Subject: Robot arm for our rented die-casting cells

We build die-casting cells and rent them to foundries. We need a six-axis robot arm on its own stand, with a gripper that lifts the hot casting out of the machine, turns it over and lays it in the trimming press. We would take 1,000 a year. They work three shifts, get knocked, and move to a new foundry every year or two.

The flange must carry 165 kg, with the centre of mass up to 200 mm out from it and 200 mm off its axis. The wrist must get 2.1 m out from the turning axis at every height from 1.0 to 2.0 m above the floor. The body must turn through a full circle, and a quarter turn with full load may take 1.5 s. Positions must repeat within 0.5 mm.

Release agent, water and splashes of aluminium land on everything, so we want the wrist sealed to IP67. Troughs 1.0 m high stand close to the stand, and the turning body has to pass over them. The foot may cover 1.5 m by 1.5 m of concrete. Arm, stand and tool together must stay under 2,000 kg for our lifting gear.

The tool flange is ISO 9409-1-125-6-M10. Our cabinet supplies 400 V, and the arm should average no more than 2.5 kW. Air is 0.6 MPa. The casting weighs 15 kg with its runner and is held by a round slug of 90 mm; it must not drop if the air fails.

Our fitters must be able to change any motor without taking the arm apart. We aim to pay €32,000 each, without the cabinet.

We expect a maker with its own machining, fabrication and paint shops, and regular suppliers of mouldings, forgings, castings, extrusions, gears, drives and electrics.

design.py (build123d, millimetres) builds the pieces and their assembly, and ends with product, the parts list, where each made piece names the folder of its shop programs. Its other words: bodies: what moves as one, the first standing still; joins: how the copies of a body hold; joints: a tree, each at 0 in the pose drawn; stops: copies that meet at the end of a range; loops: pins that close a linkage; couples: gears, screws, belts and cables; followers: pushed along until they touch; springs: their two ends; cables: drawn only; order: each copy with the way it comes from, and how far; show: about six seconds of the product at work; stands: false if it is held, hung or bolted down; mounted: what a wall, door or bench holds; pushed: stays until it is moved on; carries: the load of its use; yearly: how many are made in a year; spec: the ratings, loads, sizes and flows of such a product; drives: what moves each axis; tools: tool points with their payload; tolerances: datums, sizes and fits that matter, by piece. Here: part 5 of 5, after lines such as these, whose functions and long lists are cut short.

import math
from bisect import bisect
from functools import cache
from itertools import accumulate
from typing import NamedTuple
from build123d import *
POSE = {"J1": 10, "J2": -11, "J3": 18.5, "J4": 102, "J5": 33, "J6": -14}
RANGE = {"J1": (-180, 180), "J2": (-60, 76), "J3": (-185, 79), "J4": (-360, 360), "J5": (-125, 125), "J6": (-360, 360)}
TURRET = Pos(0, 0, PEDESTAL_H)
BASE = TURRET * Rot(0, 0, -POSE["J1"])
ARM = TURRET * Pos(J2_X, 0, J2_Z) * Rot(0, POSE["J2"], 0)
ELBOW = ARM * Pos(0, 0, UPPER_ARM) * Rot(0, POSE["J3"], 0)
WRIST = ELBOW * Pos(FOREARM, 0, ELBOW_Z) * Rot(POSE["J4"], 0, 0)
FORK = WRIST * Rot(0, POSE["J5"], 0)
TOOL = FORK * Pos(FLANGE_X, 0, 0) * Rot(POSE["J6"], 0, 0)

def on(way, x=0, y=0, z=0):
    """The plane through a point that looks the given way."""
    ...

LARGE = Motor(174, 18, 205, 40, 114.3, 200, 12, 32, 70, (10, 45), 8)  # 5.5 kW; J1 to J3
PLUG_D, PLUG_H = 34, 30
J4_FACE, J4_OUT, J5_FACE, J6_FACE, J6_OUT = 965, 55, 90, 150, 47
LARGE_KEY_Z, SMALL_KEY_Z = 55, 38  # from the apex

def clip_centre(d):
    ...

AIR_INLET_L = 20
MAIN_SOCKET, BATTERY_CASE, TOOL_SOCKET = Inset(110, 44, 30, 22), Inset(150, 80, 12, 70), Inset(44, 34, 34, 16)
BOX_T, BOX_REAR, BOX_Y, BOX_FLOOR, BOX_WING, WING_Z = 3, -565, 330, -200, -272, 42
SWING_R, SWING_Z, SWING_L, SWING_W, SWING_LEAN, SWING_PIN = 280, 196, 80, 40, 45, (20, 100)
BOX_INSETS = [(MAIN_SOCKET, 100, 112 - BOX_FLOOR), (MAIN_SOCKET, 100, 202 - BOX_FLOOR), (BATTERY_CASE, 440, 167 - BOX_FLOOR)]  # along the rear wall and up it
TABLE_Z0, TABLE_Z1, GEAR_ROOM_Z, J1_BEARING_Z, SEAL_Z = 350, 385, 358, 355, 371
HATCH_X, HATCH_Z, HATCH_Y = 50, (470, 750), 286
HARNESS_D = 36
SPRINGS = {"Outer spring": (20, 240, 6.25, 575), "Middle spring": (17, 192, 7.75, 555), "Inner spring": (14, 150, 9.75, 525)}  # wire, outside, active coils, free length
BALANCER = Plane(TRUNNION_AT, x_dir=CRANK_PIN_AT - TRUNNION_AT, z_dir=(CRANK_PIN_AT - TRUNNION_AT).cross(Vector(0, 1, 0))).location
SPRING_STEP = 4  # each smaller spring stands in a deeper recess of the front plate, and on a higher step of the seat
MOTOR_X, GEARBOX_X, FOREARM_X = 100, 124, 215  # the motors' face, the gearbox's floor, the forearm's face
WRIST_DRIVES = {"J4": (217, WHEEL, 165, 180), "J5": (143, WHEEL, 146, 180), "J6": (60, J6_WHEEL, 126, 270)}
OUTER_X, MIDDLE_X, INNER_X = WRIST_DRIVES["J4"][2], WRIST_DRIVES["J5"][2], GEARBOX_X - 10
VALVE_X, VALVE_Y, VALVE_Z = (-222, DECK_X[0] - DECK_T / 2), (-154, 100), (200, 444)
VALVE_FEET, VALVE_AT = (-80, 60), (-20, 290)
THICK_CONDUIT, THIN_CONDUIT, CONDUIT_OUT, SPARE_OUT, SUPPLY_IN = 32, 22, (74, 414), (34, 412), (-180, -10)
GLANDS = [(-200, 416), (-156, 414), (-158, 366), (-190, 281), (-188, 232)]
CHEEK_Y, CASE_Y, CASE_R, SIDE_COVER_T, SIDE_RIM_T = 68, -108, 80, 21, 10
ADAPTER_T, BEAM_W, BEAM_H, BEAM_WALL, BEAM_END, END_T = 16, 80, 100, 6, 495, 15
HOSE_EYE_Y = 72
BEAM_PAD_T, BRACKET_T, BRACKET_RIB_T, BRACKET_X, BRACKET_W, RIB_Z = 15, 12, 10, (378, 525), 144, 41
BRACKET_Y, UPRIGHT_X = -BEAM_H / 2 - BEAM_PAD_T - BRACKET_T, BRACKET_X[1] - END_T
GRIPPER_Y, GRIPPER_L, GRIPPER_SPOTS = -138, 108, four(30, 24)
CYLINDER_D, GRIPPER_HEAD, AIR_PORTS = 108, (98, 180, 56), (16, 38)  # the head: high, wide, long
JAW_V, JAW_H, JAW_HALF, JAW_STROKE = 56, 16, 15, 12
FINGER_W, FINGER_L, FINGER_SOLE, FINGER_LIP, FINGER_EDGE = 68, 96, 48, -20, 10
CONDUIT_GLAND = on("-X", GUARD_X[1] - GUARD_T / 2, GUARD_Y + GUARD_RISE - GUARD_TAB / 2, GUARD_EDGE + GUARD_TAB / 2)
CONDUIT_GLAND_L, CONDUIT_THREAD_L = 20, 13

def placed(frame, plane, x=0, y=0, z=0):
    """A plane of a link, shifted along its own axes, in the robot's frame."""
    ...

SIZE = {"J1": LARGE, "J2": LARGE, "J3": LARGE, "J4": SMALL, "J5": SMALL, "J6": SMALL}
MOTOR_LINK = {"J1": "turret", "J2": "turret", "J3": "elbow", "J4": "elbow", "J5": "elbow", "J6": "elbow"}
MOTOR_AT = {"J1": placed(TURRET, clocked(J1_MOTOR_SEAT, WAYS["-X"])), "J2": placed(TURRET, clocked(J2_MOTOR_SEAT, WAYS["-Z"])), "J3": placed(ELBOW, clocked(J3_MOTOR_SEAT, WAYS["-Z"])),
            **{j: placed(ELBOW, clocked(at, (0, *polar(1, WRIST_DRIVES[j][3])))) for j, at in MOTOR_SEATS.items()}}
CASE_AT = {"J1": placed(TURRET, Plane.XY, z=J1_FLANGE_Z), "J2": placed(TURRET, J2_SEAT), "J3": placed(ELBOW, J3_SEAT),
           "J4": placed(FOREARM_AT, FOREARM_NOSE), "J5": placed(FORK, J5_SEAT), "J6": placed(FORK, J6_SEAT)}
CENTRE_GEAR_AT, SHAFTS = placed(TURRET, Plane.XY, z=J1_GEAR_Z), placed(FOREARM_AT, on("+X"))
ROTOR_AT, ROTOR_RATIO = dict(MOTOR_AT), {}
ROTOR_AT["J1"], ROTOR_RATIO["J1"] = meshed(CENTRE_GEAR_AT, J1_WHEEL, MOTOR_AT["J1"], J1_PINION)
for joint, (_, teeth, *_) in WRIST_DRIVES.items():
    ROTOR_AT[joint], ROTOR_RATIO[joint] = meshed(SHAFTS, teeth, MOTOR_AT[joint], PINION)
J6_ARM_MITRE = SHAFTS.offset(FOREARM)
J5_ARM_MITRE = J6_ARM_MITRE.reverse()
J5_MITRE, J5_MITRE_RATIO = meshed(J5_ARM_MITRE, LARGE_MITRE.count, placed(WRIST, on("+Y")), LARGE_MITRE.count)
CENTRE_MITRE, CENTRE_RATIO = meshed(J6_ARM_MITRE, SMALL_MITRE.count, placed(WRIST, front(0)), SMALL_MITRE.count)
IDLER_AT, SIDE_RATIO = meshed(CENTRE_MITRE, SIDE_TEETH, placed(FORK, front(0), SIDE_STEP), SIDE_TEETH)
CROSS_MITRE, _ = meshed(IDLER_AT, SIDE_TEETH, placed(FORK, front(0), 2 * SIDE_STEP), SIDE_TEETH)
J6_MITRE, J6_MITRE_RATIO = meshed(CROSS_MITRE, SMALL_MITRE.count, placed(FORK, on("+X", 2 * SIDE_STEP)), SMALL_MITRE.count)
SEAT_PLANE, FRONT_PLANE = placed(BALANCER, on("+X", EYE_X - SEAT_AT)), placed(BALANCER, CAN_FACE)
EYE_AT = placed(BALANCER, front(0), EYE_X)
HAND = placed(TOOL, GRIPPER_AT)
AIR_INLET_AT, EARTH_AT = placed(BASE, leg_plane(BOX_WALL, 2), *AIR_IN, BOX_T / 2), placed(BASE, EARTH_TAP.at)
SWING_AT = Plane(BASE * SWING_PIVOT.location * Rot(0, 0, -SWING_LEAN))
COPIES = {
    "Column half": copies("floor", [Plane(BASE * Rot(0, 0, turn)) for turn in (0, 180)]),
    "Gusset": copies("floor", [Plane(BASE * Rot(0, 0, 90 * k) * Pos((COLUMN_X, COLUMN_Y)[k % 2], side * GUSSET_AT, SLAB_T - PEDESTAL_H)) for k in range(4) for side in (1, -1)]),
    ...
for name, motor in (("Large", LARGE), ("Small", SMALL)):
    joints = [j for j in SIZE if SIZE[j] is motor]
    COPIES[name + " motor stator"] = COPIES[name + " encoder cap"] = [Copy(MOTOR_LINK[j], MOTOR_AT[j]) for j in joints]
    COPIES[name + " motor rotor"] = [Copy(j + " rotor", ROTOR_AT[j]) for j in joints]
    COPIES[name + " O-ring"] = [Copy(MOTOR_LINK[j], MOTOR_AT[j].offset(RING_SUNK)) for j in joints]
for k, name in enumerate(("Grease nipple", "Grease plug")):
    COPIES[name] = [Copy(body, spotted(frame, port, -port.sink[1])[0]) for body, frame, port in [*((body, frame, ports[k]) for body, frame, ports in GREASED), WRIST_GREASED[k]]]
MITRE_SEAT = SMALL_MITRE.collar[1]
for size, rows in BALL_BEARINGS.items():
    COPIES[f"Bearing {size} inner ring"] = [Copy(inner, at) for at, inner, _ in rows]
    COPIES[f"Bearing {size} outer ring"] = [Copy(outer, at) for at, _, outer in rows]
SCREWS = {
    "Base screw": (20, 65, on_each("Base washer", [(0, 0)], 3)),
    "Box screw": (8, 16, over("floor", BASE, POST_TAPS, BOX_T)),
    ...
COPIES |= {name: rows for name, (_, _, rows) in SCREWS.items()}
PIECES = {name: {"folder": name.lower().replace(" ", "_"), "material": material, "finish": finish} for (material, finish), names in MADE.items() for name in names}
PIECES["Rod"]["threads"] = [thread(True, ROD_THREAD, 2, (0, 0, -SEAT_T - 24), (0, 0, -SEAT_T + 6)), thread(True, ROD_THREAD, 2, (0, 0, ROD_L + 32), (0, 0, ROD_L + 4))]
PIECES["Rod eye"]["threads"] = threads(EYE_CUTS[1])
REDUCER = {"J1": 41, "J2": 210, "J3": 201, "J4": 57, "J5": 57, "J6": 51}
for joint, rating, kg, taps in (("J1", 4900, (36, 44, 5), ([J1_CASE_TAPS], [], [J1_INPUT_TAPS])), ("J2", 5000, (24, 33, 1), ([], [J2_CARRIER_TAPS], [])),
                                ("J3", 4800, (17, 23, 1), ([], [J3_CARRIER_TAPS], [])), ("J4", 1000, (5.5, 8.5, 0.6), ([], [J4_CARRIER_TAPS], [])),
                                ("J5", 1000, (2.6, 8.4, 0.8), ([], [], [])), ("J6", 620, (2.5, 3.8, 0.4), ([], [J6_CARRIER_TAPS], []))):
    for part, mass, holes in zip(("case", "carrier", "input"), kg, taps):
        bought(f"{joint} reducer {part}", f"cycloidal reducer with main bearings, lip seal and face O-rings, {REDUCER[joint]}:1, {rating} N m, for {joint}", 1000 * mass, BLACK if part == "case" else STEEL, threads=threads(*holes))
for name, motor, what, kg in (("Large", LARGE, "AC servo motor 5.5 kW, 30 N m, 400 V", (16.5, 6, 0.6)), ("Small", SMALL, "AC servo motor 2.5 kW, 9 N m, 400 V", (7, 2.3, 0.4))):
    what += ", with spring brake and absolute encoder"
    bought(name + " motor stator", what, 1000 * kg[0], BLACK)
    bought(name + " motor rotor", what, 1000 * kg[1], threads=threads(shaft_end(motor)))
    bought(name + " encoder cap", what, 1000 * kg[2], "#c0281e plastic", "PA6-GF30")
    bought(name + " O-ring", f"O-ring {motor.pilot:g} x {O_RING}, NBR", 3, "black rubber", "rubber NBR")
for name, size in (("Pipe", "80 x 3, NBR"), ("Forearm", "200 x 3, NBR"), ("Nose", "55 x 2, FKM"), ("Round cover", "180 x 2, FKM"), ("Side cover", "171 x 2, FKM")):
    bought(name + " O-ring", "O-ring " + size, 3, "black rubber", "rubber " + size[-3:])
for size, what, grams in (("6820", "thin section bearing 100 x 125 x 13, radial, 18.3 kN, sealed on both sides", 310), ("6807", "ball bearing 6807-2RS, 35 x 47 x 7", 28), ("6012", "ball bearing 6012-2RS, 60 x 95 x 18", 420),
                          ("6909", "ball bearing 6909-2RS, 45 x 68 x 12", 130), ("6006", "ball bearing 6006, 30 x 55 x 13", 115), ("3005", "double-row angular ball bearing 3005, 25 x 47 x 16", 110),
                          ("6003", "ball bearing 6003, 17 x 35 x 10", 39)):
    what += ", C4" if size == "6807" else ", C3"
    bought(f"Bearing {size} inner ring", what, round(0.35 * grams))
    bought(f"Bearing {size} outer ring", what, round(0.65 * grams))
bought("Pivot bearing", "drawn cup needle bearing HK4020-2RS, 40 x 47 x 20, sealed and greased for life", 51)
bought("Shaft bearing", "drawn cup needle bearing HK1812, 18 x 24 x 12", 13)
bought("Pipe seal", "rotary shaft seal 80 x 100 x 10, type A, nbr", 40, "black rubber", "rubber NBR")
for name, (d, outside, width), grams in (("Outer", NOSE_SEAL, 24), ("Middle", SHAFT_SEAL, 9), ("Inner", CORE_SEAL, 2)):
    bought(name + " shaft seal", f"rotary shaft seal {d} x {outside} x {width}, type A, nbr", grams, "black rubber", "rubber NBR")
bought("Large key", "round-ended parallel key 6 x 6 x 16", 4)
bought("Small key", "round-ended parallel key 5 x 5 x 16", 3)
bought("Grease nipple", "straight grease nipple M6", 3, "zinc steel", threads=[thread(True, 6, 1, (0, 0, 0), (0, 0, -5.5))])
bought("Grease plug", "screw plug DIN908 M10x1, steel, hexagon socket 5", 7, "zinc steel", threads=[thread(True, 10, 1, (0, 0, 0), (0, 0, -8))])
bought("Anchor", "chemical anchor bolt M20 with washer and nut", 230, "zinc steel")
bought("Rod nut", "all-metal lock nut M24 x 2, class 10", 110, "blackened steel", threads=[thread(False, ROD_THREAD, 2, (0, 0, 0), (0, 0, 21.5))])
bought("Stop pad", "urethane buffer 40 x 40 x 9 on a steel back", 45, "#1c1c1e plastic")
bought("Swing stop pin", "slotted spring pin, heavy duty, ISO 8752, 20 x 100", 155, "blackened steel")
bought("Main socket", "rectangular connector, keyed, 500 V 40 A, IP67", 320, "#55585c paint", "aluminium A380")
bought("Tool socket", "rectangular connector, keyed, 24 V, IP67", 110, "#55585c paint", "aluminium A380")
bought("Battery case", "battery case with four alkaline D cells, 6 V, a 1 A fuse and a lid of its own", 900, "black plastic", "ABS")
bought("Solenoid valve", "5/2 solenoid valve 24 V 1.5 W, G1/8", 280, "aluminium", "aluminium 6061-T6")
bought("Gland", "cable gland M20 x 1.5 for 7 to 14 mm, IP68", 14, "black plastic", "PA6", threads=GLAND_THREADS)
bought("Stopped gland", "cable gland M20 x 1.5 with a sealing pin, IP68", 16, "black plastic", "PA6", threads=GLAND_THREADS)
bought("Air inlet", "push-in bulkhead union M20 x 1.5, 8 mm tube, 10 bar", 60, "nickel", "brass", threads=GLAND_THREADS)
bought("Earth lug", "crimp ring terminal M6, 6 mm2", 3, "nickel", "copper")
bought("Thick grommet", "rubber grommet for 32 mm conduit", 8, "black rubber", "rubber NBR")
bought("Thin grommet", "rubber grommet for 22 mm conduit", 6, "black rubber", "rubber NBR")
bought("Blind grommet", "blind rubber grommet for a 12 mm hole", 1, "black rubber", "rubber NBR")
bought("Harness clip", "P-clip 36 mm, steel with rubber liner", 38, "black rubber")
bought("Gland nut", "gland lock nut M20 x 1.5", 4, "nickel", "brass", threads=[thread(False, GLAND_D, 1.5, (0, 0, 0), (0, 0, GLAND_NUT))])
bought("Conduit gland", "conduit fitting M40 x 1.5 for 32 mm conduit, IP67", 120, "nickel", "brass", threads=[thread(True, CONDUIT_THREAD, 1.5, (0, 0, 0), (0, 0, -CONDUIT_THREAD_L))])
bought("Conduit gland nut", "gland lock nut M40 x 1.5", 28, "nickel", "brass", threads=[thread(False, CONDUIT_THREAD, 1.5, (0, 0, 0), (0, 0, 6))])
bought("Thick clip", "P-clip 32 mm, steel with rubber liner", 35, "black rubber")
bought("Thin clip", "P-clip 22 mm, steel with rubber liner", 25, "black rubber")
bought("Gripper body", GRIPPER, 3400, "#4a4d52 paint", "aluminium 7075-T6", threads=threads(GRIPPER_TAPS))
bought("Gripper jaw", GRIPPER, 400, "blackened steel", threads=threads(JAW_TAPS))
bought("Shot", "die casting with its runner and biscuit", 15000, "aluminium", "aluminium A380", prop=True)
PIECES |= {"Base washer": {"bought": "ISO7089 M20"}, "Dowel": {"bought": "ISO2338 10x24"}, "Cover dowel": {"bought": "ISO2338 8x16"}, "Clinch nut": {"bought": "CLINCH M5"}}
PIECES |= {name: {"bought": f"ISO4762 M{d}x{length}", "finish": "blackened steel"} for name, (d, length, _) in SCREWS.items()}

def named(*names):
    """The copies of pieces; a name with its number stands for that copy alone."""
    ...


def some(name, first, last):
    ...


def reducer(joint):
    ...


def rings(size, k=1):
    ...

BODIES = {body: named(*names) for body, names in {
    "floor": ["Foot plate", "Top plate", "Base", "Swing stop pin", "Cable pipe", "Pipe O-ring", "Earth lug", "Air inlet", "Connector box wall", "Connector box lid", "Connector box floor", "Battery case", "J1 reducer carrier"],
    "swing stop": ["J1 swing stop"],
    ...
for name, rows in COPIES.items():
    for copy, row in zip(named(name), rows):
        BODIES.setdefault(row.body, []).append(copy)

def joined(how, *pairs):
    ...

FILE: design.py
JOINS = [
    *joined("weld", ("Column half", "Foot plate"), ("Column half", "Top plate"), ("Column half-1", "Column half-2"), ("Gusset", "Foot plate"),
            *((f"Gusset-{k + 1}", f"Column half-{half}") for k, half in enumerate((1, 1, 2, 1, 2, 2, 1, 2))),
            ("Connector box wall", "Connector box lid"), ("Connector box wall", "Connector box floor"),
            ("J1 cover wall", "J1 cover lid"), ("J1 cover wing", "J1 cover lid"), ("J1 cover wall", "J1 cover wing"), ("J1 cover wall", "Cover foot-1"), ("J1 cover wall", "Cover foot-2"),
            ("J2 cover wall", "J2 cover lid"), ("J2 cover wall", "Cover foot-3"), ("J2 cover wall", "Cover foot-4"), ("Hood wall", "Hood rear"), ("Hood wall", "Hood front"),
            ("Valve box wall", "Gland plate"), ("Valve box wall", "Valve box end"), ("Valve box wall", "Cover foot-5"), ("Valve box wall", "Cover foot-6"), ("Valve box end", "Cover foot-7"), ("Hood rear", "Hood boss"),
            ("Tool beam", "Tool adapter"), ("Tool beam", "Tool end plate"), ("Tool beam", "Beam pad"), ("Tool end plate", "Beam pad"),
            ("Bracket foot", "Bracket upright"), ("Bracket rib", "Bracket foot"), ("Bracket rib", "Bracket upright")),
    *joined("glue", ("Steady bush", "Middle shaft")),  # retaining compound
    *joined("press", *((nut, "Connector box wall" if k < 6 else "Socket panel") for k, nut in enumerate(named("Clinch nut"))), ("Cover dowel", "Wrist fork"), ("Swing stop pin", "Base"),
            ("Pipe seal", "Turret"), ("Rod guide", "Front plate"), ("Pivot bearing-1", "Balancer can"), ("Pivot bearing-2", "Balancer can"), ("Pivot bearing-3", "Rod eye"), ("Pivot bearing-4", "Rod eye"),
            ("Outer shaft seal", "Forearm"), ("Middle shaft seal", "Outer shaft"), ("Inner shaft seal", "Middle shaft"),
            ("Shaft bearing", "Middle shaft"), ("J4 wheel", "Outer shaft"), ("J5 wheel", "Middle shaft"), ("J6 wheel", "Inner shaft"), ("Dowel", "Tool flange"),
            ("Large mitre gear-2", "J5 reducer input"), ("Small mitre gear-2", "Centre shaft"), ("Small mitre gear-3", "Cross shaft"), ("Small mitre gear-4", "J6 reducer input"), ("Side wheel-3", "Cross shaft"),
            *(pair for size, k, shaft, housing in (
                ("6820", 1, "Centre gear", "Turret"), ("6820", 2, "Support hub", "Wrist fork"), ("6003", 1, "Inner shaft", "Elbow housing"), ("6807", 1, "Middle shaft", "Outer shaft"),
                ("6012", 1, "Outer shaft", "Forearm"), *(("6909", k, "Large mitre gear-1", "Bearing sleeve") for k in (1, 2)),
                *(("6006", k + 1, f"Small mitre gear-{k + 1}", housing) for k, housing in enumerate(("Wrist housing", "Support hub", "Wrist fork"))),
                *(("3005", k, f"Side wheel-{k}", "Side cover") for k in (1, 2, 3))) for pair in zip(rings(size, k), (shaft, housing)))),
]


def hinge(name, parent, at, moves=None, **more):
    return {"name": name, "type": "hinge", "on": parent, "moves": moves or name, "at": at.origin, "axis": at.z_dir, **more}


LINKS = ["floor", "turret", "upper arm", "elbow", "wrist", "fork", "tool"]
HELD = {j: {"after": dict.fromkeys(list(POSE)[:k], 0)} for k, j in enumerate(POSE) if j in WRIST_DRIVES}
JOINTS = [
    *(hinge(j, parent, CASE_AT[j], link, range=[end - POSE[j] for end in RANGE[j]], **HELD.get(j, {})) for j, parent, link in zip(POSE, LINKS, LINKS[1:])),
    *(hinge(j + " rotor", MOTOR_LINK[j], at) for j, at in ROTOR_AT.items()),
    hinge("J1 input", "turret", CENTRE_GEAR_AT.offset(30)),
    hinge("outer shaft", "elbow", SHAFTS.offset(FOREARM_X)), hinge("middle shaft", "elbow", SHAFTS.offset(OUTER_X + 3)), hinge("inner shaft", "elbow", SHAFTS.offset(INNER_X + 5)),
    hinge("J5 mitre", "wrist", J5_ARM_MITRE.offset(LARGE_KEY_Z)), hinge("J5 input", "wrist", J5_MITRE.offset(J5_FACE)),
    hinge("J6 mitre", "wrist", J6_ARM_MITRE.offset(MITRE_SEAT + 6)), hinge("centre shaft", "wrist", CENTRE_MITRE.offset(MITRE_SEAT + 6)),
    hinge("side wheel", "fork", CENTRE_MITRE.offset(8 - CASE_Y)), hinge("idler", "fork", IDLER_AT.offset(8 - CASE_Y)), hinge("cross shaft", "fork", CROSS_MITRE.offset(MITRE_SEAT + 6)),
    hinge("J6 input", "fork", J6_MITRE.offset(70)),
    hinge("swing stop", "floor", SWING_AT, range=[0, 2 * SWING_LEAN]),
    hinge("trunnions", "turret", placed(BALANCER, on("+Y")), "balancer"),
    {"name": "stroke", "type": "slide", "on": "balancer", "moves": "rod", "at": FRONT_PLANE.origin, "axis": FRONT_PLANE.z_dir, "range": [-8, 200]},
    *({"name": body, "type": "slide", "on": "tool", "moves": body, "at": at.origin, "axis": at.y_dir, "range": [0, JAW_STROKE]} for body, at in COPIES["Gripper jaw"]),
]
LOOPS = [{"between": ["rod", "upper arm"], "at": EYE_AT.origin, "axis": EYE_AT.z_dir},
         *({"between": [hub, key.body], "at": key.at.offset(2.5).origin, "axis": key.at.y_dir}
           for hub, key in (("J5 mitre", COPIES["Large key"][3]), ("J6 mitre", COPIES["Small key"][1]), ("side wheel", COPIES["Small key"][3])))]


def couple(follows, drive, ratio, *between, **more):
    return {"follows": follows, "drive": drive, "ratio": ratio, "between": named(*between), **more}


COUPLES = [
    *(couple(body, j, sense * REDUCER[j], f"{j} reducer input", f"{j} reducer {'case' if j == 'J5' else 'carrier'}", unit=True)
      for j, body, sense in (("J1", "J1 input", -1), ("J2", "J2 rotor", -1), ("J3", "J3 rotor", -1), ("J4", "outer shaft", 1), ("J5", "J5 input", 1), ("J6", "J6 input", 1))),
    couple("J1 rotor", "J1 input", ROTOR_RATIO["J1"], "J1 pinion", "Centre gear"),
    *(couple(j + " rotor", shaft, ROTOR_RATIO[j], j + " pinion", j + " wheel") for j, shaft in zip(WRIST_DRIVES, ("outer shaft", "middle shaft", "inner shaft"))),
    couple("J5 mitre", "J5 input", J5_MITRE_RATIO, "Large mitre gear-1", "Large mitre gear-2"),
    couple("cross shaft", "J6 input", J6_MITRE_RATIO, "Small mitre gear-3", "Small mitre gear-4"),
    couple("idler", "cross shaft", SIDE_RATIO, "Side wheel-2", "Side wheel-3"),
    couple("side wheel", "idler", SIDE_RATIO, "Side wheel-1", "Side wheel-2"),
    couple("J6 mitre", "centre shaft", CENTRE_RATIO, "Small mitre gear-1", "Small mitre gear-2"),
]
# rated: the motor's torque through the gearing, at 70 to 80 %. At full reach the payload and the arm ask 8.7 kN m of J2, of which the balancer takes 4.6
# the motor of J6 turns with J5 as well as with J4, and one piston moves both jaws
DRIVES = [*({"joint": j, "by": [f"{size} motor {part}-{k % 3 + 1}" for part in ("stator", "rotor")], "rated": rated, "peak": 2.5 * rated, "speed": speed, "brake": True, **more}
            for k, (j, size, rated, speed, more) in enumerate((("J1", "Large", 4200, 110, {}), ("J2", "Large", 5000, 110, {}), ("J3", "Large", 4800, 110, {}),
                                                               ("J4", "Small", 1000, 150, {}), ("J5", "Small", 1000, 150, {"with": "J4"}), ("J6", "Small", 620, 220, {"with": "J4"})))),
          *({"joint": jaw.body, "by": ["Gripper body-1", copy], "rated": 2000, "peak": 2000, "speed": 60} for jaw, copy in zip(COPIES["Gripper jaw"], named("Gripper jaw")))]


# ---------------------------------------------------------------- order of assembly
def put(way, travel, *names):
    return {"put": [copy for name in names for copy in ([name] if name[0] == "@" else named(name))], "from": way, "travel": travel}


def first(*names):
    return {"put": named(*names)}


def fitted(name, start=1, last=0, travel=0):
    """Copies that go in along their own axis, one step for each direction."""
    by_way = {}
    for copy, row in list(zip(named(name), COPIES[name]))[start - 1:last or None]:
        by_way.setdefault(tuple(round(v, 4) for v in row.at.z_dir), []).append(copy)
    return [put(COPIES[name][int(names[0].split("-")[-1]) - 1].at.z_dir, travel or SCREWS[name][1] + 2, *names) for names in by_way.values()]


def group(name, way, travel, *steps):
    return [{"group": name, "steps": list(steps)}, put(way, travel, "@" + name)]


def motor_steps(joint):
    """A motor gets its O-ring, and its pinion if it has one, on the bench."""
    k, size, out = (int(joint[1]) - 1) % 3 + 1, "Large" if SIZE[joint] is LARGE else "Small", MOTOR_AT[joint].z_dir
    steps = [first(*(f"{size} {part}-{k}" for part in ("motor stator", "motor rotor", "encoder cap"))), put(-out, 80, f"{size} O-ring-{k}")]
    if joint in ROTOR_RATIO:
        steps += [put(-out, 70, joint + " pinion"), put(-out, 50, f"{size} end washer-{k}"), put(-out, 70, f"{'J1' if joint == 'J1' else 'Wrist'} pinion screw-{k}")]
    return [*group(joint + " motor", out, 120, *steps), *fitted(size + " motor screw", 4 * k - 3, 4 * k)]


def greased(first_port, last_port):
    return [*fitted("Grease nipple", first_port, last_port, 12), *fitted("Grease plug", first_port, last_port, 12)]


X, Y, Z = Vector(1, 0, 0), Vector(0, 1, 0), Vector(0, 0, 1)
ALONG, UP, BACK = SHAFTS.z_dir, Plane(ELBOW).z_dir, -Plane(BASE).x_dir
TOP, OUT, TOOL_UP, PULL = J5_MITRE.z_dir, J6_MITRE.z_dir, Plane(TOOL).y_dir, SEAT_PLANE.z_dir
WRIST_STEPS = [
    *group("wrist housing", ALONG, 360, first("Wrist housing"),
           *group("sleeve", -ALONG, 250, first("Bearing sleeve"),
                  *group("arm gear", ALONG, 40, first("Large mitre gear-1"), put(-ALONG, 30, *rings("6909", 1)), put(-ALONG, 30, *rings("6909", 2))))),
    *fitted("J4 carrier screw"),
    *group("nose gear", ALONG, 60, first("Small mitre gear-1"), put(ALONG, 20, *rings("6006", 1))), put(ALONG, 10, "Nose O-ring"), put(ALONG, 20, "Nose cap"), *fitted("Nose screw"),
    *fitted("Stop pad", 3, 4, 20), *fitted("Pad screw", 3, 4), put(OUT, 220, "Wrist fork"),
    *group("J5 reducer", TOP, 100, first(*reducer("J5")), put(-TOP, 50, "Large mitre gear-2")), *fitted("J5 carrier screw"), *fitted("J5 case screw"),
    put(TOP, 20, "Round cover O-ring"), put(TOP, 40, "Round cover"), *fitted("Round cover screw"),
    *group("hub", -TOP, 130, first("Support hub"), put(TOP, 50, *rings("6820", 2)),
           *group("centre gear", TOP, 120, first("Centre shaft"), *fitted("Small key", 3, 4, 10), put(TOP, 50, "Small mitre gear-2"), put(-TOP, 90, *rings("6006", 2)))), *fitted("Hub screw"),
    *group("cross gear", -TOP, 120, first("Cross shaft"), *fitted("Small key", 5, 6, 10), put(TOP, 50, "Small mitre gear-3"), put(-TOP, 90, *rings("6006", 3)), put(-TOP, 40, "Side wheel-3"),
           put(-TOP, 20, *rings("3005", 3))),
    *fitted("Cover dowel", travel=12),
    *group("side cover", -TOP, 60, first("Side cover"), put(TOP, 10, "Side cover O-ring"),
           *(step for k in (1, 2) for step in group(f"side wheel {k}", TOP, 40, first(f"Side wheel-{k}"), put(-TOP, 20, *rings("3005", k))))), *fitted("Side cover screw"),
    *group("J6 reducer", OUT, 80, first(*reducer("J6")[:2]), *group("J6 input gear", -OUT, 80, first("J6 reducer input"), put(-OUT, 50, "Small mitre gear-4"))), *fitted("J6 case screw"),
    put(OUT, 20, "Tool flange"), *fitted("Flange screw"), *greased(6, 6),
]
ELBOW_STEPS = [
    first("Elbow housing"), *fitted("Harness clip", 4, 5, 10), *fitted("Clip screw", 9, 10), *fitted("Stop pad", 7, 8, 20), *fitted("Pad screw", 7, 8),
    *group("inner shaft", ALONG, 120, first("Inner shaft"), *fitted("Small key", 1, 1, 10), put(-ALONG, 40, "J6 wheel"), put(-ALONG, 20, *rings("6003"))),
    put(ALONG, 1150, "Forearm O-ring"),
    *group("forearm", ALONG, 1200, first("Forearm"), put(ALONG, 60, "Outer shaft seal"),
           *group("outer shaft", -ALONG, 800, first("Outer shaft"), put(ALONG, 10, "Middle shaft seal"), put(-ALONG, 70, *rings("6012"))),
           *fitted("Small end washer", 4, 6, 50), *fitted("Keeper screw", travel=60), *fitted("Large key", 1, 1, 10), put(-ALONG, 50, "J4 wheel"),
           *group("middle shaft", -ALONG, 1100, first("Middle shaft"), put(ALONG, 580, "Steady bush"),
                  *(put(way, 20, f"{name}-{k}") for k, way in ((1, -ALONG), (2, ALONG)) for name in ("Inner shaft seal", "Shaft bearing")), put(-ALONG, 40, *rings("6807"))),
           *fitted("Large key", 3, 3, 10), put(-ALONG, 30, "J5 wheel")), *fitted("Forearm screw"),
    *fitted("Large key", 2, 2, 10), put(ALONG, 400, *reducer("J4")), *fitted("J4 case screw"), *fitted("Large key", 4, 4, 10), *fitted("Small key", 2, 2, 10),
    *motor_steps("J4"), *motor_steps("J5"), *motor_steps("J6"),
    put(Y, 100, *reducer("J3")), *fitted("J3 case screw"), *motor_steps("J3"), *fitted("Input gear screw", 2, 2), *greased(3, 5), *WRIST_STEPS,
]
BALANCER_STEPS = [  # the spring pack is closed in a press
    first("Balancer can"), put(-Y, 25, "Pivot bearing-1"), put(Y, 25, "Pivot bearing-2"),
    *group("spring pack", PULL, 540, first("Rod"), put(-PULL, 70, "Spring seat"), put(-PULL, 30, "Rod nut"), *(put(PULL, 570, spring) for spring in reversed(SPRINGS)),
           *group("front plate", PULL, 220, first("Front plate"), put(PULL, 140, "Rod guide")),
           *group("eye", PULL, 40, first("Rod eye"), put(-Y, 25, "Pivot bearing-3"), put(Y, 25, "Pivot bearing-4"))),
    *fitted("Front plate screw"), put(-PULL, 10, "Can lid"), *fitted("Lid screw"),
]
ORDER = [
    first("Foot plate"), put(Z, 20, "Column half-1"), put(Z, 900, "Column half-2"), put(Z, 900, "Gusset"), put(Z, 20, "Top plate"), *fitted("Anchor", travel=40),
    put(Z, 10, "Base shim"), put(Z, 30, "Base"), *fitted("Base washer", travel=10), *fitted("Base screw"), put(Z, 10, "Pipe O-ring"), put(Z, 20, "Cable pipe"), *fitted("Pipe screw"),
    put(EARTH_AT.z_dir, 20, "Earth lug"), *fitted("Earth screw"),
    put(Z, 70, *some("Stop pad", 5, 6)), *fitted("Pad screw", 5, 6), put(Z, 70, "J1 swing stop"), put(BACK, 120, "Swing stop pin"),
    put(Z, 200, *reducer("J1")), *fitted("J1 carrier screw"), put(Z, 80, "Centre gear"), *fitted("Centre gear screw"),
    *group("turret", Z, 110, first("Turret"), put(-Z, 90, "Pipe seal"), put(-Z, 80, *rings("6820")), put(-Z, 60, "J1 dog"), *fitted("Dog screw"), put(-Z, 60, "J1 stop block"), *fitted("Block screw"),
           put(-Z, 60, "J1 striker"), *fitted("Striker screw")),
    *fitted("J1 case screw"), *motor_steps("J1"),
    *fitted("Harness clip", 1, 1, 10), *fitted("Clip screw", 6, 6),
    put(Y, 110, *reducer("J2")), *fitted("J2 case screw"), *motor_steps("J2"), *fitted("Input gear screw", 1, 1), *greased(1, 2), *fitted("Stop pad", 1, 2, 20), *fitted("Pad screw", 1, 2),
    put(Y, 420, "Upper arm"), *fitted("J2 carrier screw"), *group("hatch", Y, 50, first("Arm hatch"), *fitted("Harness clip", 2, 3, 10), *fitted("Clip screw", 7, 8)), *fitted("Hatch screw"),
    *group("balancer", -PULL, 560, *BALANCER_STEPS), *fitted("Trunnion pin", travel=90), put(Y, 120, "Crank pin"), *fitted("Pin screw"),
    *group("elbow", -Y, 450, *ELBOW_STEPS), *fitted("J3 carrier screw"),
    *group("connector box", BACK, 120, first("Connector box wall"), *fitted("Clinch nut", 1, 6, 10), put(Z, 10, "Connector box lid"), put(-Z, 10, "Connector box floor"),
           *fitted("Main socket", travel=30), put(BACK, 80, "Battery case"), *fitted("Socket screw", 1, 6), put(BACK, 30, "Air inlet"), put(-BACK, 30, "Gland nut-7")), *fitted("Box screw"),
    *group("J1 cover", Z, 320, first("J1 cover wall"), put(-X, 10, "J1 cover wing"), put(Z, 10, "J1 cover lid"), put(X, 10, "Cover foot-1"), put(-X, 10, "Cover foot-2")),
    *group("J2 cover", -Y, 280, first("J2 cover wall"), put(-Y, 10, "J2 cover lid"), put(-X, 10, "Cover foot-3"), put(X, 10, "Cover foot-4")), *fitted("Cover screw", 1, 4),
    *group("panel", -Y, 30, first("Socket panel"), *fitted("Clinch nut", 7, travel=10), *fitted("Tool socket", travel=20), *fitted("Socket screw", 7)), *fitted("Panel screw"), *fitted("Gland", 3, 3, 10), *fitted("Stopped gland", 5, 5, 10),
    *group("hood", -Y, 400, first("Hood wall"), put(-ALONG, 10, "Hood rear"), put(ALONG, 10, "Hood front"), put(-ALONG, 10, "Hood boss")), *fitted("Cover screw", 5, 6),
    put(UP, 240, "Deck plate"), *fitted("Deck screw"), *fitted("Boss screw"), put(-ALONG, 10, "Solenoid valve"), *fitted("Valve screw"),
    *group("valve box", -ALONG, 60, first("Valve box wall"), put(-Y, 10, "Gland plate"), put(Y, 10, "Valve box end"), put(-UP, 10, "Cover foot-5", "Cover foot-6"), put(ALONG, 40, "Cover foot-7"),
           put(ALONG, 10, "Thick grommet", "Thin grommet"), *fitted("Stopped gland", 1, 4, 10), *fitted("Gland", 1, 2, 10),
           *({"put": some("Gland nut", *nuts), "path": [Y * 40, -UP * drop, ALONG * 120]} for nuts, drop in (((1, 3), 60), ((4, 5), 5))),
           {"put": ["Gland nut-6"], "path": [UP * 20, ALONG * 120]}), *fitted("Valve box screw", travel=120), *fitted("Blind grommet", travel=10),
    put(UP, 10, "Conduit rail"), *fitted("Conduit bracket", travel=10), *fitted("Rail screw"), *fitted("Thick clip", 1, 2, 10), *fitted("Thin clip", travel=10),
    put(OUT, 20, "Dowel"),
    *group("beam", OUT, 30, first("Tool adapter"), put(OUT, 10, "Tool beam"), put(OUT, 10, "Tool end plate"), put(-TOOL_UP, 10, "Beam pad")), *fitted("Adapter screw", travel=40),
    *group("bracket", -TOOL_UP, 20, first("Bracket foot"), put(-TOOL_UP, 10, "Bracket upright"), put(-OUT, 10, "Bracket rib")), *fitted("Bracket screw"),
    put(OUT, 10, "Gripper body", "Gripper jaw"), *fitted("Gripper screw"), put(OUT, 10, "Finger"), *fitted("Finger screw", travel=FINGER_L + 16),
    put(Plane(TOOL).z_dir, 140, "Sensor plate"), *fitted("Sensor plate screw"),
    *group("conduit arm", TOOL_UP, 10, first("Conduit arm"), put(-OUT, 20, "Conduit gland"), put(OUT, 12, "Conduit gland nut")), *fitted("Conduit arm screw"),
    *fitted("Clip screw", 1, 5), put(-HAND.x_dir, 80, "Shot"),
]

# ---------------------------------------------------------------- cables
FRAMES = {"floor": BASE, "turret": TURRET, "upper arm": ARM, "elbow": ELBOW, "wrist": WRIST, "fork": FORK, "tool": TOOL}
LEAD, SLEEVE, HOSE = "black rubber", "#8f949c plastic", "white plastic"
POWER_D, SIGNAL_D, HOSE_D, RISER_R = 11, 7, 8, 3 * HARNESS_D


def via(body, *points):
    """Points of a way, in a link's own frame; three more numbers give the heading there."""
    at = Plane(FRAMES[body])
    return [(body, at.from_local_coords(p[:3]), at.from_local_coords(p[3:]) - at.origin if p[3:] else None) for p in points]

def cable(d, finish, *ways):
    points = [point for way in ways for point in way]
    through = []
    for k, (body, at, heading) in enumerate(points):
        if heading is None:
            heading = (at - points[k - 1][1]).normalized() + (points[k + 1][1] - at).normalized()
        through.append([body, at, heading.normalized()])
    return {"d": d, "finish": finish, "through": through}


def plug(joint, signal, *heading):
    """The end of a lead in a motor's angled plug, which is turned to meet it."""
    motor, link = SIZE[joint], Plane(FRAMES[MOTOR_LINK[joint]])
    x, z, r = (motor.side / 2 + 2, motor.length + motor.cap / 2, 9) if signal else (motor.side / 2 + PLUG_H / 2, motor.length / 2, PLUG_D / 2)
    way = link.from_local_coords(heading) - link.origin
    return [(MOTOR_LINK[joint], MOTOR_AT[joint].from_local_coords((x, 0, z)) - way * r, way)]


def riser(socket, shift, x, y, top=TABLE_Z1 + 10):
    """From a socket of the connector box through the base's duct and up the pipe."""
    high, rear = BOX_FLOOR + BOX_INSETS[socket][2], BOX_REAR - BOX_T / 2 + MAIN_SOCKET.below
    return (via("floor", (rear, 190 + shift, high, 1, 0, 0), (-427, (190 + shift + y) / 2, (high + 80 - x) / 2, 0.2, -1, (80 - x - high) / 200), (-310, y, 80 - x, 1, 0, 0), (x - RISER_R, y, 80 - x, 1, 0, 0), (x, y, 80 + RISER_R - x, 0, 0, 1))
            + via("turret", (x, y, top, 0, 0, 1)))


def clipped(name, d, *numbers, way=1):
    return [(body, at.from_local_coords((0, *clip_centre(d))), at.x_dir * way) for body, at in (COPIES[name][k] for k in numbers)]


BREAKOUT, CONDUIT_END = (-72, 48, 179), CONDUIT_GLAND.offset(-CONDUIT_THREAD_L).origin
VALVE_PORT_X, SLEEVE_END = VALVE_X[1] - 40, (*SUPPLY_IN, VALVE_Z[0] + 10, 0, 0, 1)
CONDUIT_IN = via("elbow", (-150, *CONDUIT_OUT, 1, 0, 0))
FAN = via("elbow", (*BREAKOUT, -0.75, -0.66, 0))
# Rails, all from the cabinet through the two main sockets: six motor phases of 400 V from the servo amplifier (J1 to J3 18 A, J4 to J6 9 A; 2.5 times that at peak) and the
# 90 V 0.5 A brakes from its brake outputs share a lead to each motor; 5 V 0.3 A and the serial line of each encoder go to its encoder input, backed by 6 V from the battery case;
# 24 V 2 A from the I/O unit feeds the valve, the gripper's sensors and the tool sockets. The cabinet holds the fuses, and its stop chain cuts amplifier and brakes.
# Each motor's lead has an earth core, which earths its link; the base has an earth lead of its own.
# The arm harness holds the leads of J3 to J6, the 24 V and the 0.6 MPa air; the thick conduit holds the gripper's two hoses and its sensor lead; the thin one is a spare way to the rail
# The thick conduit has slack for about half a turn of J4 and J6 together, not for their whole ranges
CABLES = [
    cable(POWER_D, LEAD, riser(0, -22, -19, -17), via("turret", (-50, -26, 465), (-97, -70, 498)), plug("J1", False, 0, -1, 0)),
    cable(SIGNAL_D, LEAD, riser(1, -22, -6, -26), via("turret", (-30, -30, 520), (-80, -50, 605), (-89, -105, 625)), plug("J1", True, 0, -1, 0)),
    cable(POWER_D, LEAD, riser(0, -36, 19, -17), via("turret", (50, -26, 455), (112, -62, 470), (165, -130, 480), (235, -190, 525)), plug("J2", False, 1, 0, 0)),
    cable(SIGNAL_D, LEAD, riser(1, -36, 6, -26), via("turret", (45, -34, 475), (112, -62, 490), (155, -170, 500), (225, -300, 540), (270, -325, 574)), plug("J2", True, 1, 0, 0)),
    cable(SIGNAL_D, LEAD, via("floor", (BOX_REAR - BOX_T / 2 + BATTERY_CASE.below, -150, 167, 1, 0, 0), (-455, -90, 185), (-470, 140, 215), (BOX_REAR - BOX_T / 2 + MAIN_SOCKET.below, 215, 202, -1, 0, 0))),
    cable(5, "green plastic", via("floor", (BOX_REAR - BOX_T / 2 + MAIN_SOCKET.below, 236, 112, 1, 0, 0), (-410, 225, 118)), [("floor", EARTH_AT.from_local_coords((0, 22, 3.6)), -EARTH_AT.y_dir)]),
    cable(HOSE_D, HOSE, [("floor", AIR_INLET_AT.offset(-AIR_INLET_L).origin, -AIR_INLET_AT.z_dir)], via("floor", (-420, 18, 92), (-310, 12, 80, 1, 0, 0))),
    # the harness keeps low on the turret, under the sweep of the balancer's rod, and arches over the outer end of the J3 hub
    cable(HARNESS_D, SLEEVE, riser(0, 20, 0, 12, TABLE_Z1 - 5), via("turret", (15, 40, 456, 0.47, 0.88, 1), (51, 107, 488, 0.47, 0.88, 0), (92, 183, 456, 0.5, 0.87, -1)), clipped("Harness clip", HARNESS_D, 0),
          via("turret", (226, 372, 436), (272, 426, 560)), via("upper arm", (90, 415, 130), (74, 366, 296), (HATCH_X, 287, 405, 0, -0.66, 1), (HATCH_X, 266, 468, 0, 0, 1)), clipped("Harness clip", HARNESS_D, 1, 2),
          via("upper arm", (40, 284, 818, -0.2, 0.45, 0.9), (12, 388, 932, 0.1, 0.7, 0.7), (72, 455, 1066, 0.6, 0, 0.8)), via("elbow", (132, 368, 132, 0.3, -0.9, 0.35)), clipped("Harness clip", HARNESS_D, 3, way=-1),
          via("elbow", (139, 147, 147, -0.64, -1, 0), (85, 102, 156, -1, -0.4, 0.23), (-12, 81, 178, -1, -0.3, 0)), clipped("Harness clip", HARNESS_D, 4, way=-1), FAN),
    cable(POWER_D, LEAD, FAN, via("elbow", (-103, -1, 135), (-102, -32, 46), (-91, -61, -46), (-71, -90, -80)), plug("J3", False, 1, 0, 0)),
    cable(SIGNAL_D, LEAD, FAN, via("elbow", (-91, 5, 143), (-99, -43, 45), (-92, -63, -36), (-84, -78, -57), (-71, -123, -75), (-50, -205, -88), (-30, -234, -91)), plug("J3", True, 1, 0, 0)),
    cable(POWER_D, LEAD, FAN, via("elbow", (-94, -15, 152), (-82, -90, 123), (-56, -147, 122), (-32, -164, 138)), plug("J4", False, 1, 0, 0)),
    cable(SIGNAL_D, LEAD, FAN, via("elbow", (-84, -3, 156), (-79, -76, 127), (-73, -118, 122), (-64, -142, 126)), plug("J4", True, 0, 0, 1)),
    cable(POWER_D, LEAD, FAN, via("elbow", (-89, -19, 197), (-74, -99, 228), (-52, -150, 255), (-35, -161, 267)), plug("J5", False, 1, 0, 0)),
    cable(SIGNAL_D, LEAD, FAN, via("elbow", (-78, -14, 202), (-71, -94, 237), (-62, -142, 258)), plug("J5", True, 0, 0, 1)),
    cable(POWER_D, LEAD, FAN, via("elbow", (-90, 4, 180, 0.2, -1, 0.2), (-64, -24, 202, 1, -0.1, 0.7), (-19, 22, 225, 0.4, 1, -0.1)), plug("J6", False, 1, 0, 0)),
    cable(SIGNAL_D, LEAD, FAN, via("elbow", (-91, 12, 187), (-76, -1, 216)), plug("J6", True, 0, 1, 0)),
    cable(SIGNAL_D, LEAD, FAN, via("elbow", (-104, 1, 153), (-126, -38, 20), (-105, -42, -100), (0, -48, -150), (125, -70, -160), (180, -76, -110, 0, 0, 1), (180, -76, -60, 0, 0, 1), (180, -100, 6, 0, -1, 0))),
    cable(14, SLEEVE, FAN, via("elbow", (-105, 24, 150, -0.3, -0.2, -1), (-142, 7, 121, -0.9, -0.4, 0), (*SUPPLY_IN, VALVE_Z[0] - 36, 0, 0, 1), SLEEVE_END)),
    # in the valve box: air to the valve's middle port, its two outlets and the sensors' lead to the conduit, 24 V to its coil
    cable(HOSE_D, HOSE, via("elbow", SLEEVE_END, (-190, -18, 261, 0, -0.05, 1), (VALVE_PORT_X, *VALVE_AT, 1, 0, 0))),
    *(cable(HOSE_D, HOSE, via("elbow", (VALVE_PORT_X, VALVE_AT[0] + y, VALVE_AT[1], -1, 0, 0), (-196, y - 8, 326, 0, 0.55, 1), (-190, 52 + y / 3, 386, 0.35, 0.65, 1)), CONDUIT_IN) for y in (-20, 20)),
    cable(5, LEAD, via("elbow", SLEEVE_END, (-184, 30, 290), (-180, 66, 380)), CONDUIT_IN),
    cable(5, LEAD, via("elbow", SLEEVE_END, (-162, 20, 243), (-140, 45, VALVE_AT[1] - 14, 0, 0, 1))),
    cable(12, SLEEVE, via("elbow", (GLANDS[4][0], VALVE_Y[0], GLANDS[4][1], 0, -1, 0), (GLANDS[4][0], VALVE_Y[0] - 28, GLANDS[4][1], 0, -1, 0), (-186, -241, 178), (-176, -215, -60), (-110, -200, -215), (20, -195, -255),
                          (135, -195, -170), (176, -205, -80), (180, -153, -42, 0, 1, 0))),
    cable(THIN_CONDUIT, LEAD, via("elbow", (-150, *SPARE_OUT, 1, 0, 0), (-112, *SPARE_OUT, 1, 0, 0), (10, 60, 406), (140, 80, 400), (250, 66, 370), (318, 0, 348), (376, -48, 335)),
          clipped("Thin clip", THIN_CONDUIT, 0, 1, 2), via("elbow", (890, -60, 330, 1, 0, 0))),
    cable(THICK_CONDUIT, LEAD, CONDUIT_IN, via("elbow", (-112, *CONDUIT_OUT, 1, 0, 0), (10, 92, 428), (152, 116, 398), (275, 120, 366)),
          clipped("Thick clip", THICK_CONDUIT, 0, 1), via("elbow", (835, 124, 332), (930, 158, 228)), via("wrist", (-255, -115, -140)), via("fork", (-105, -105, -150), (5, 45, -200), (110, 92, -158)),
          via("tool", (*CONDUIT_GLAND.offset(CONDUIT_GLAND_L + 12).origin, 1, 0, 0), (*CONDUIT_END, 1, 0, 0))),
    # the hoses and the sensors' lead run along the top of the beam, under its plate and through the eye of its end plate
    *(cable(d, finish, via("tool", (*CONDUIT_END, 1, 0, 0), (54, 96, z / 2 - 74), (88, 73, z / 2 - 4), (150, 70, z / 2 + 26), (250, 64, z + 10), (420, 64, z), (BEAM_END, HOSE_EYE_Y + y, z / 2, 1, 0, 0), (UPRIGHT_X + 4, HOSE_EYE_Y + y, z / 2, 1, 0, 0),
                           (BRACKET_X[1] + port + 8, 20, z / 2, 0, -1, 0), (BRACKET_X[1] + port, GRIPPER_Y + height, 0, 0, -1, 0)))
      for d, finish, y, z, port, height in ((HOSE_D, HOSE, -4, 10, AIR_PORTS[0], CYLINDER_D / 2 + 12), (HOSE_D, HOSE, -4, -10, AIR_PORTS[1], CYLINDER_D / 2 + 12), (5, LEAD, 6, 0, 66, CYLINDER_D / 2))),
]

product = {
    "name": "Six-axis foundry robot, 165 kg, on a pedestal",
    "yearly": 1000,
    "pieces": PIECES,
    "bodies": BODIES,
    "joins": JOINS,
    "joints": JOINTS,
    "stops": [{"joint": "swing stop", "at": angle, "between": ["J1 swing stop-1", pad]} for angle, pad in zip((0, 2 * SWING_LEAN), some("Stop pad", 5, 6))],
    "followers": [{"joint": "swing stop", "between": named("J1 swing stop", "J1 striker"), "pushed": True}],
    "loops": LOOPS,
    "couples": COUPLES,
    "drives": DRIVES,
    "springs": [{"copy": name + "-1", "from": ["rod", SEAT_PLANE.offset(k * SPRING_STEP).origin], "to": ["balancer", FRONT_PLANE.offset(k * SPRING_STEP).origin]} for k, name in enumerate(SPRINGS)],
    "cables": CABLES,
    "order": ORDER,
    "tools": [{"on": "Tool flange-1", "at": TOOL.position, "payload_kg": 165}],  # the tool's own 28 kg and its shot of 15 are part of this load
    "tolerances": {"together": [["Wrist fork", "Side cover"], ["Tool flange", "Tool adapter"]]},
    "carries": [{"on": ["Tool flange-1"], "newtons": 1620}],
    "stands": False,
    "mounted": named("Foot plate", "Anchor"),
    "show": [{"move": dict(zip(POSE, angles)), "seconds": seconds} for angles, seconds in (
        ((0, -12, -22, 0, -25, 0), 1), ((-95, 10, -20, -102, 15, 102), 1.4), ((-95, 58, -48, -102, -68, 102), 1.1), ((-45, 0, -30, -40, -20, -80), 1.4), ((0, 0, 0, 0, 0, 0), 1.2))],
    "spec": {"grams": 1797000, "volts": 400, "watts": 2500, "mates": [["Tool flange-1", "PCD 125"]]},
}
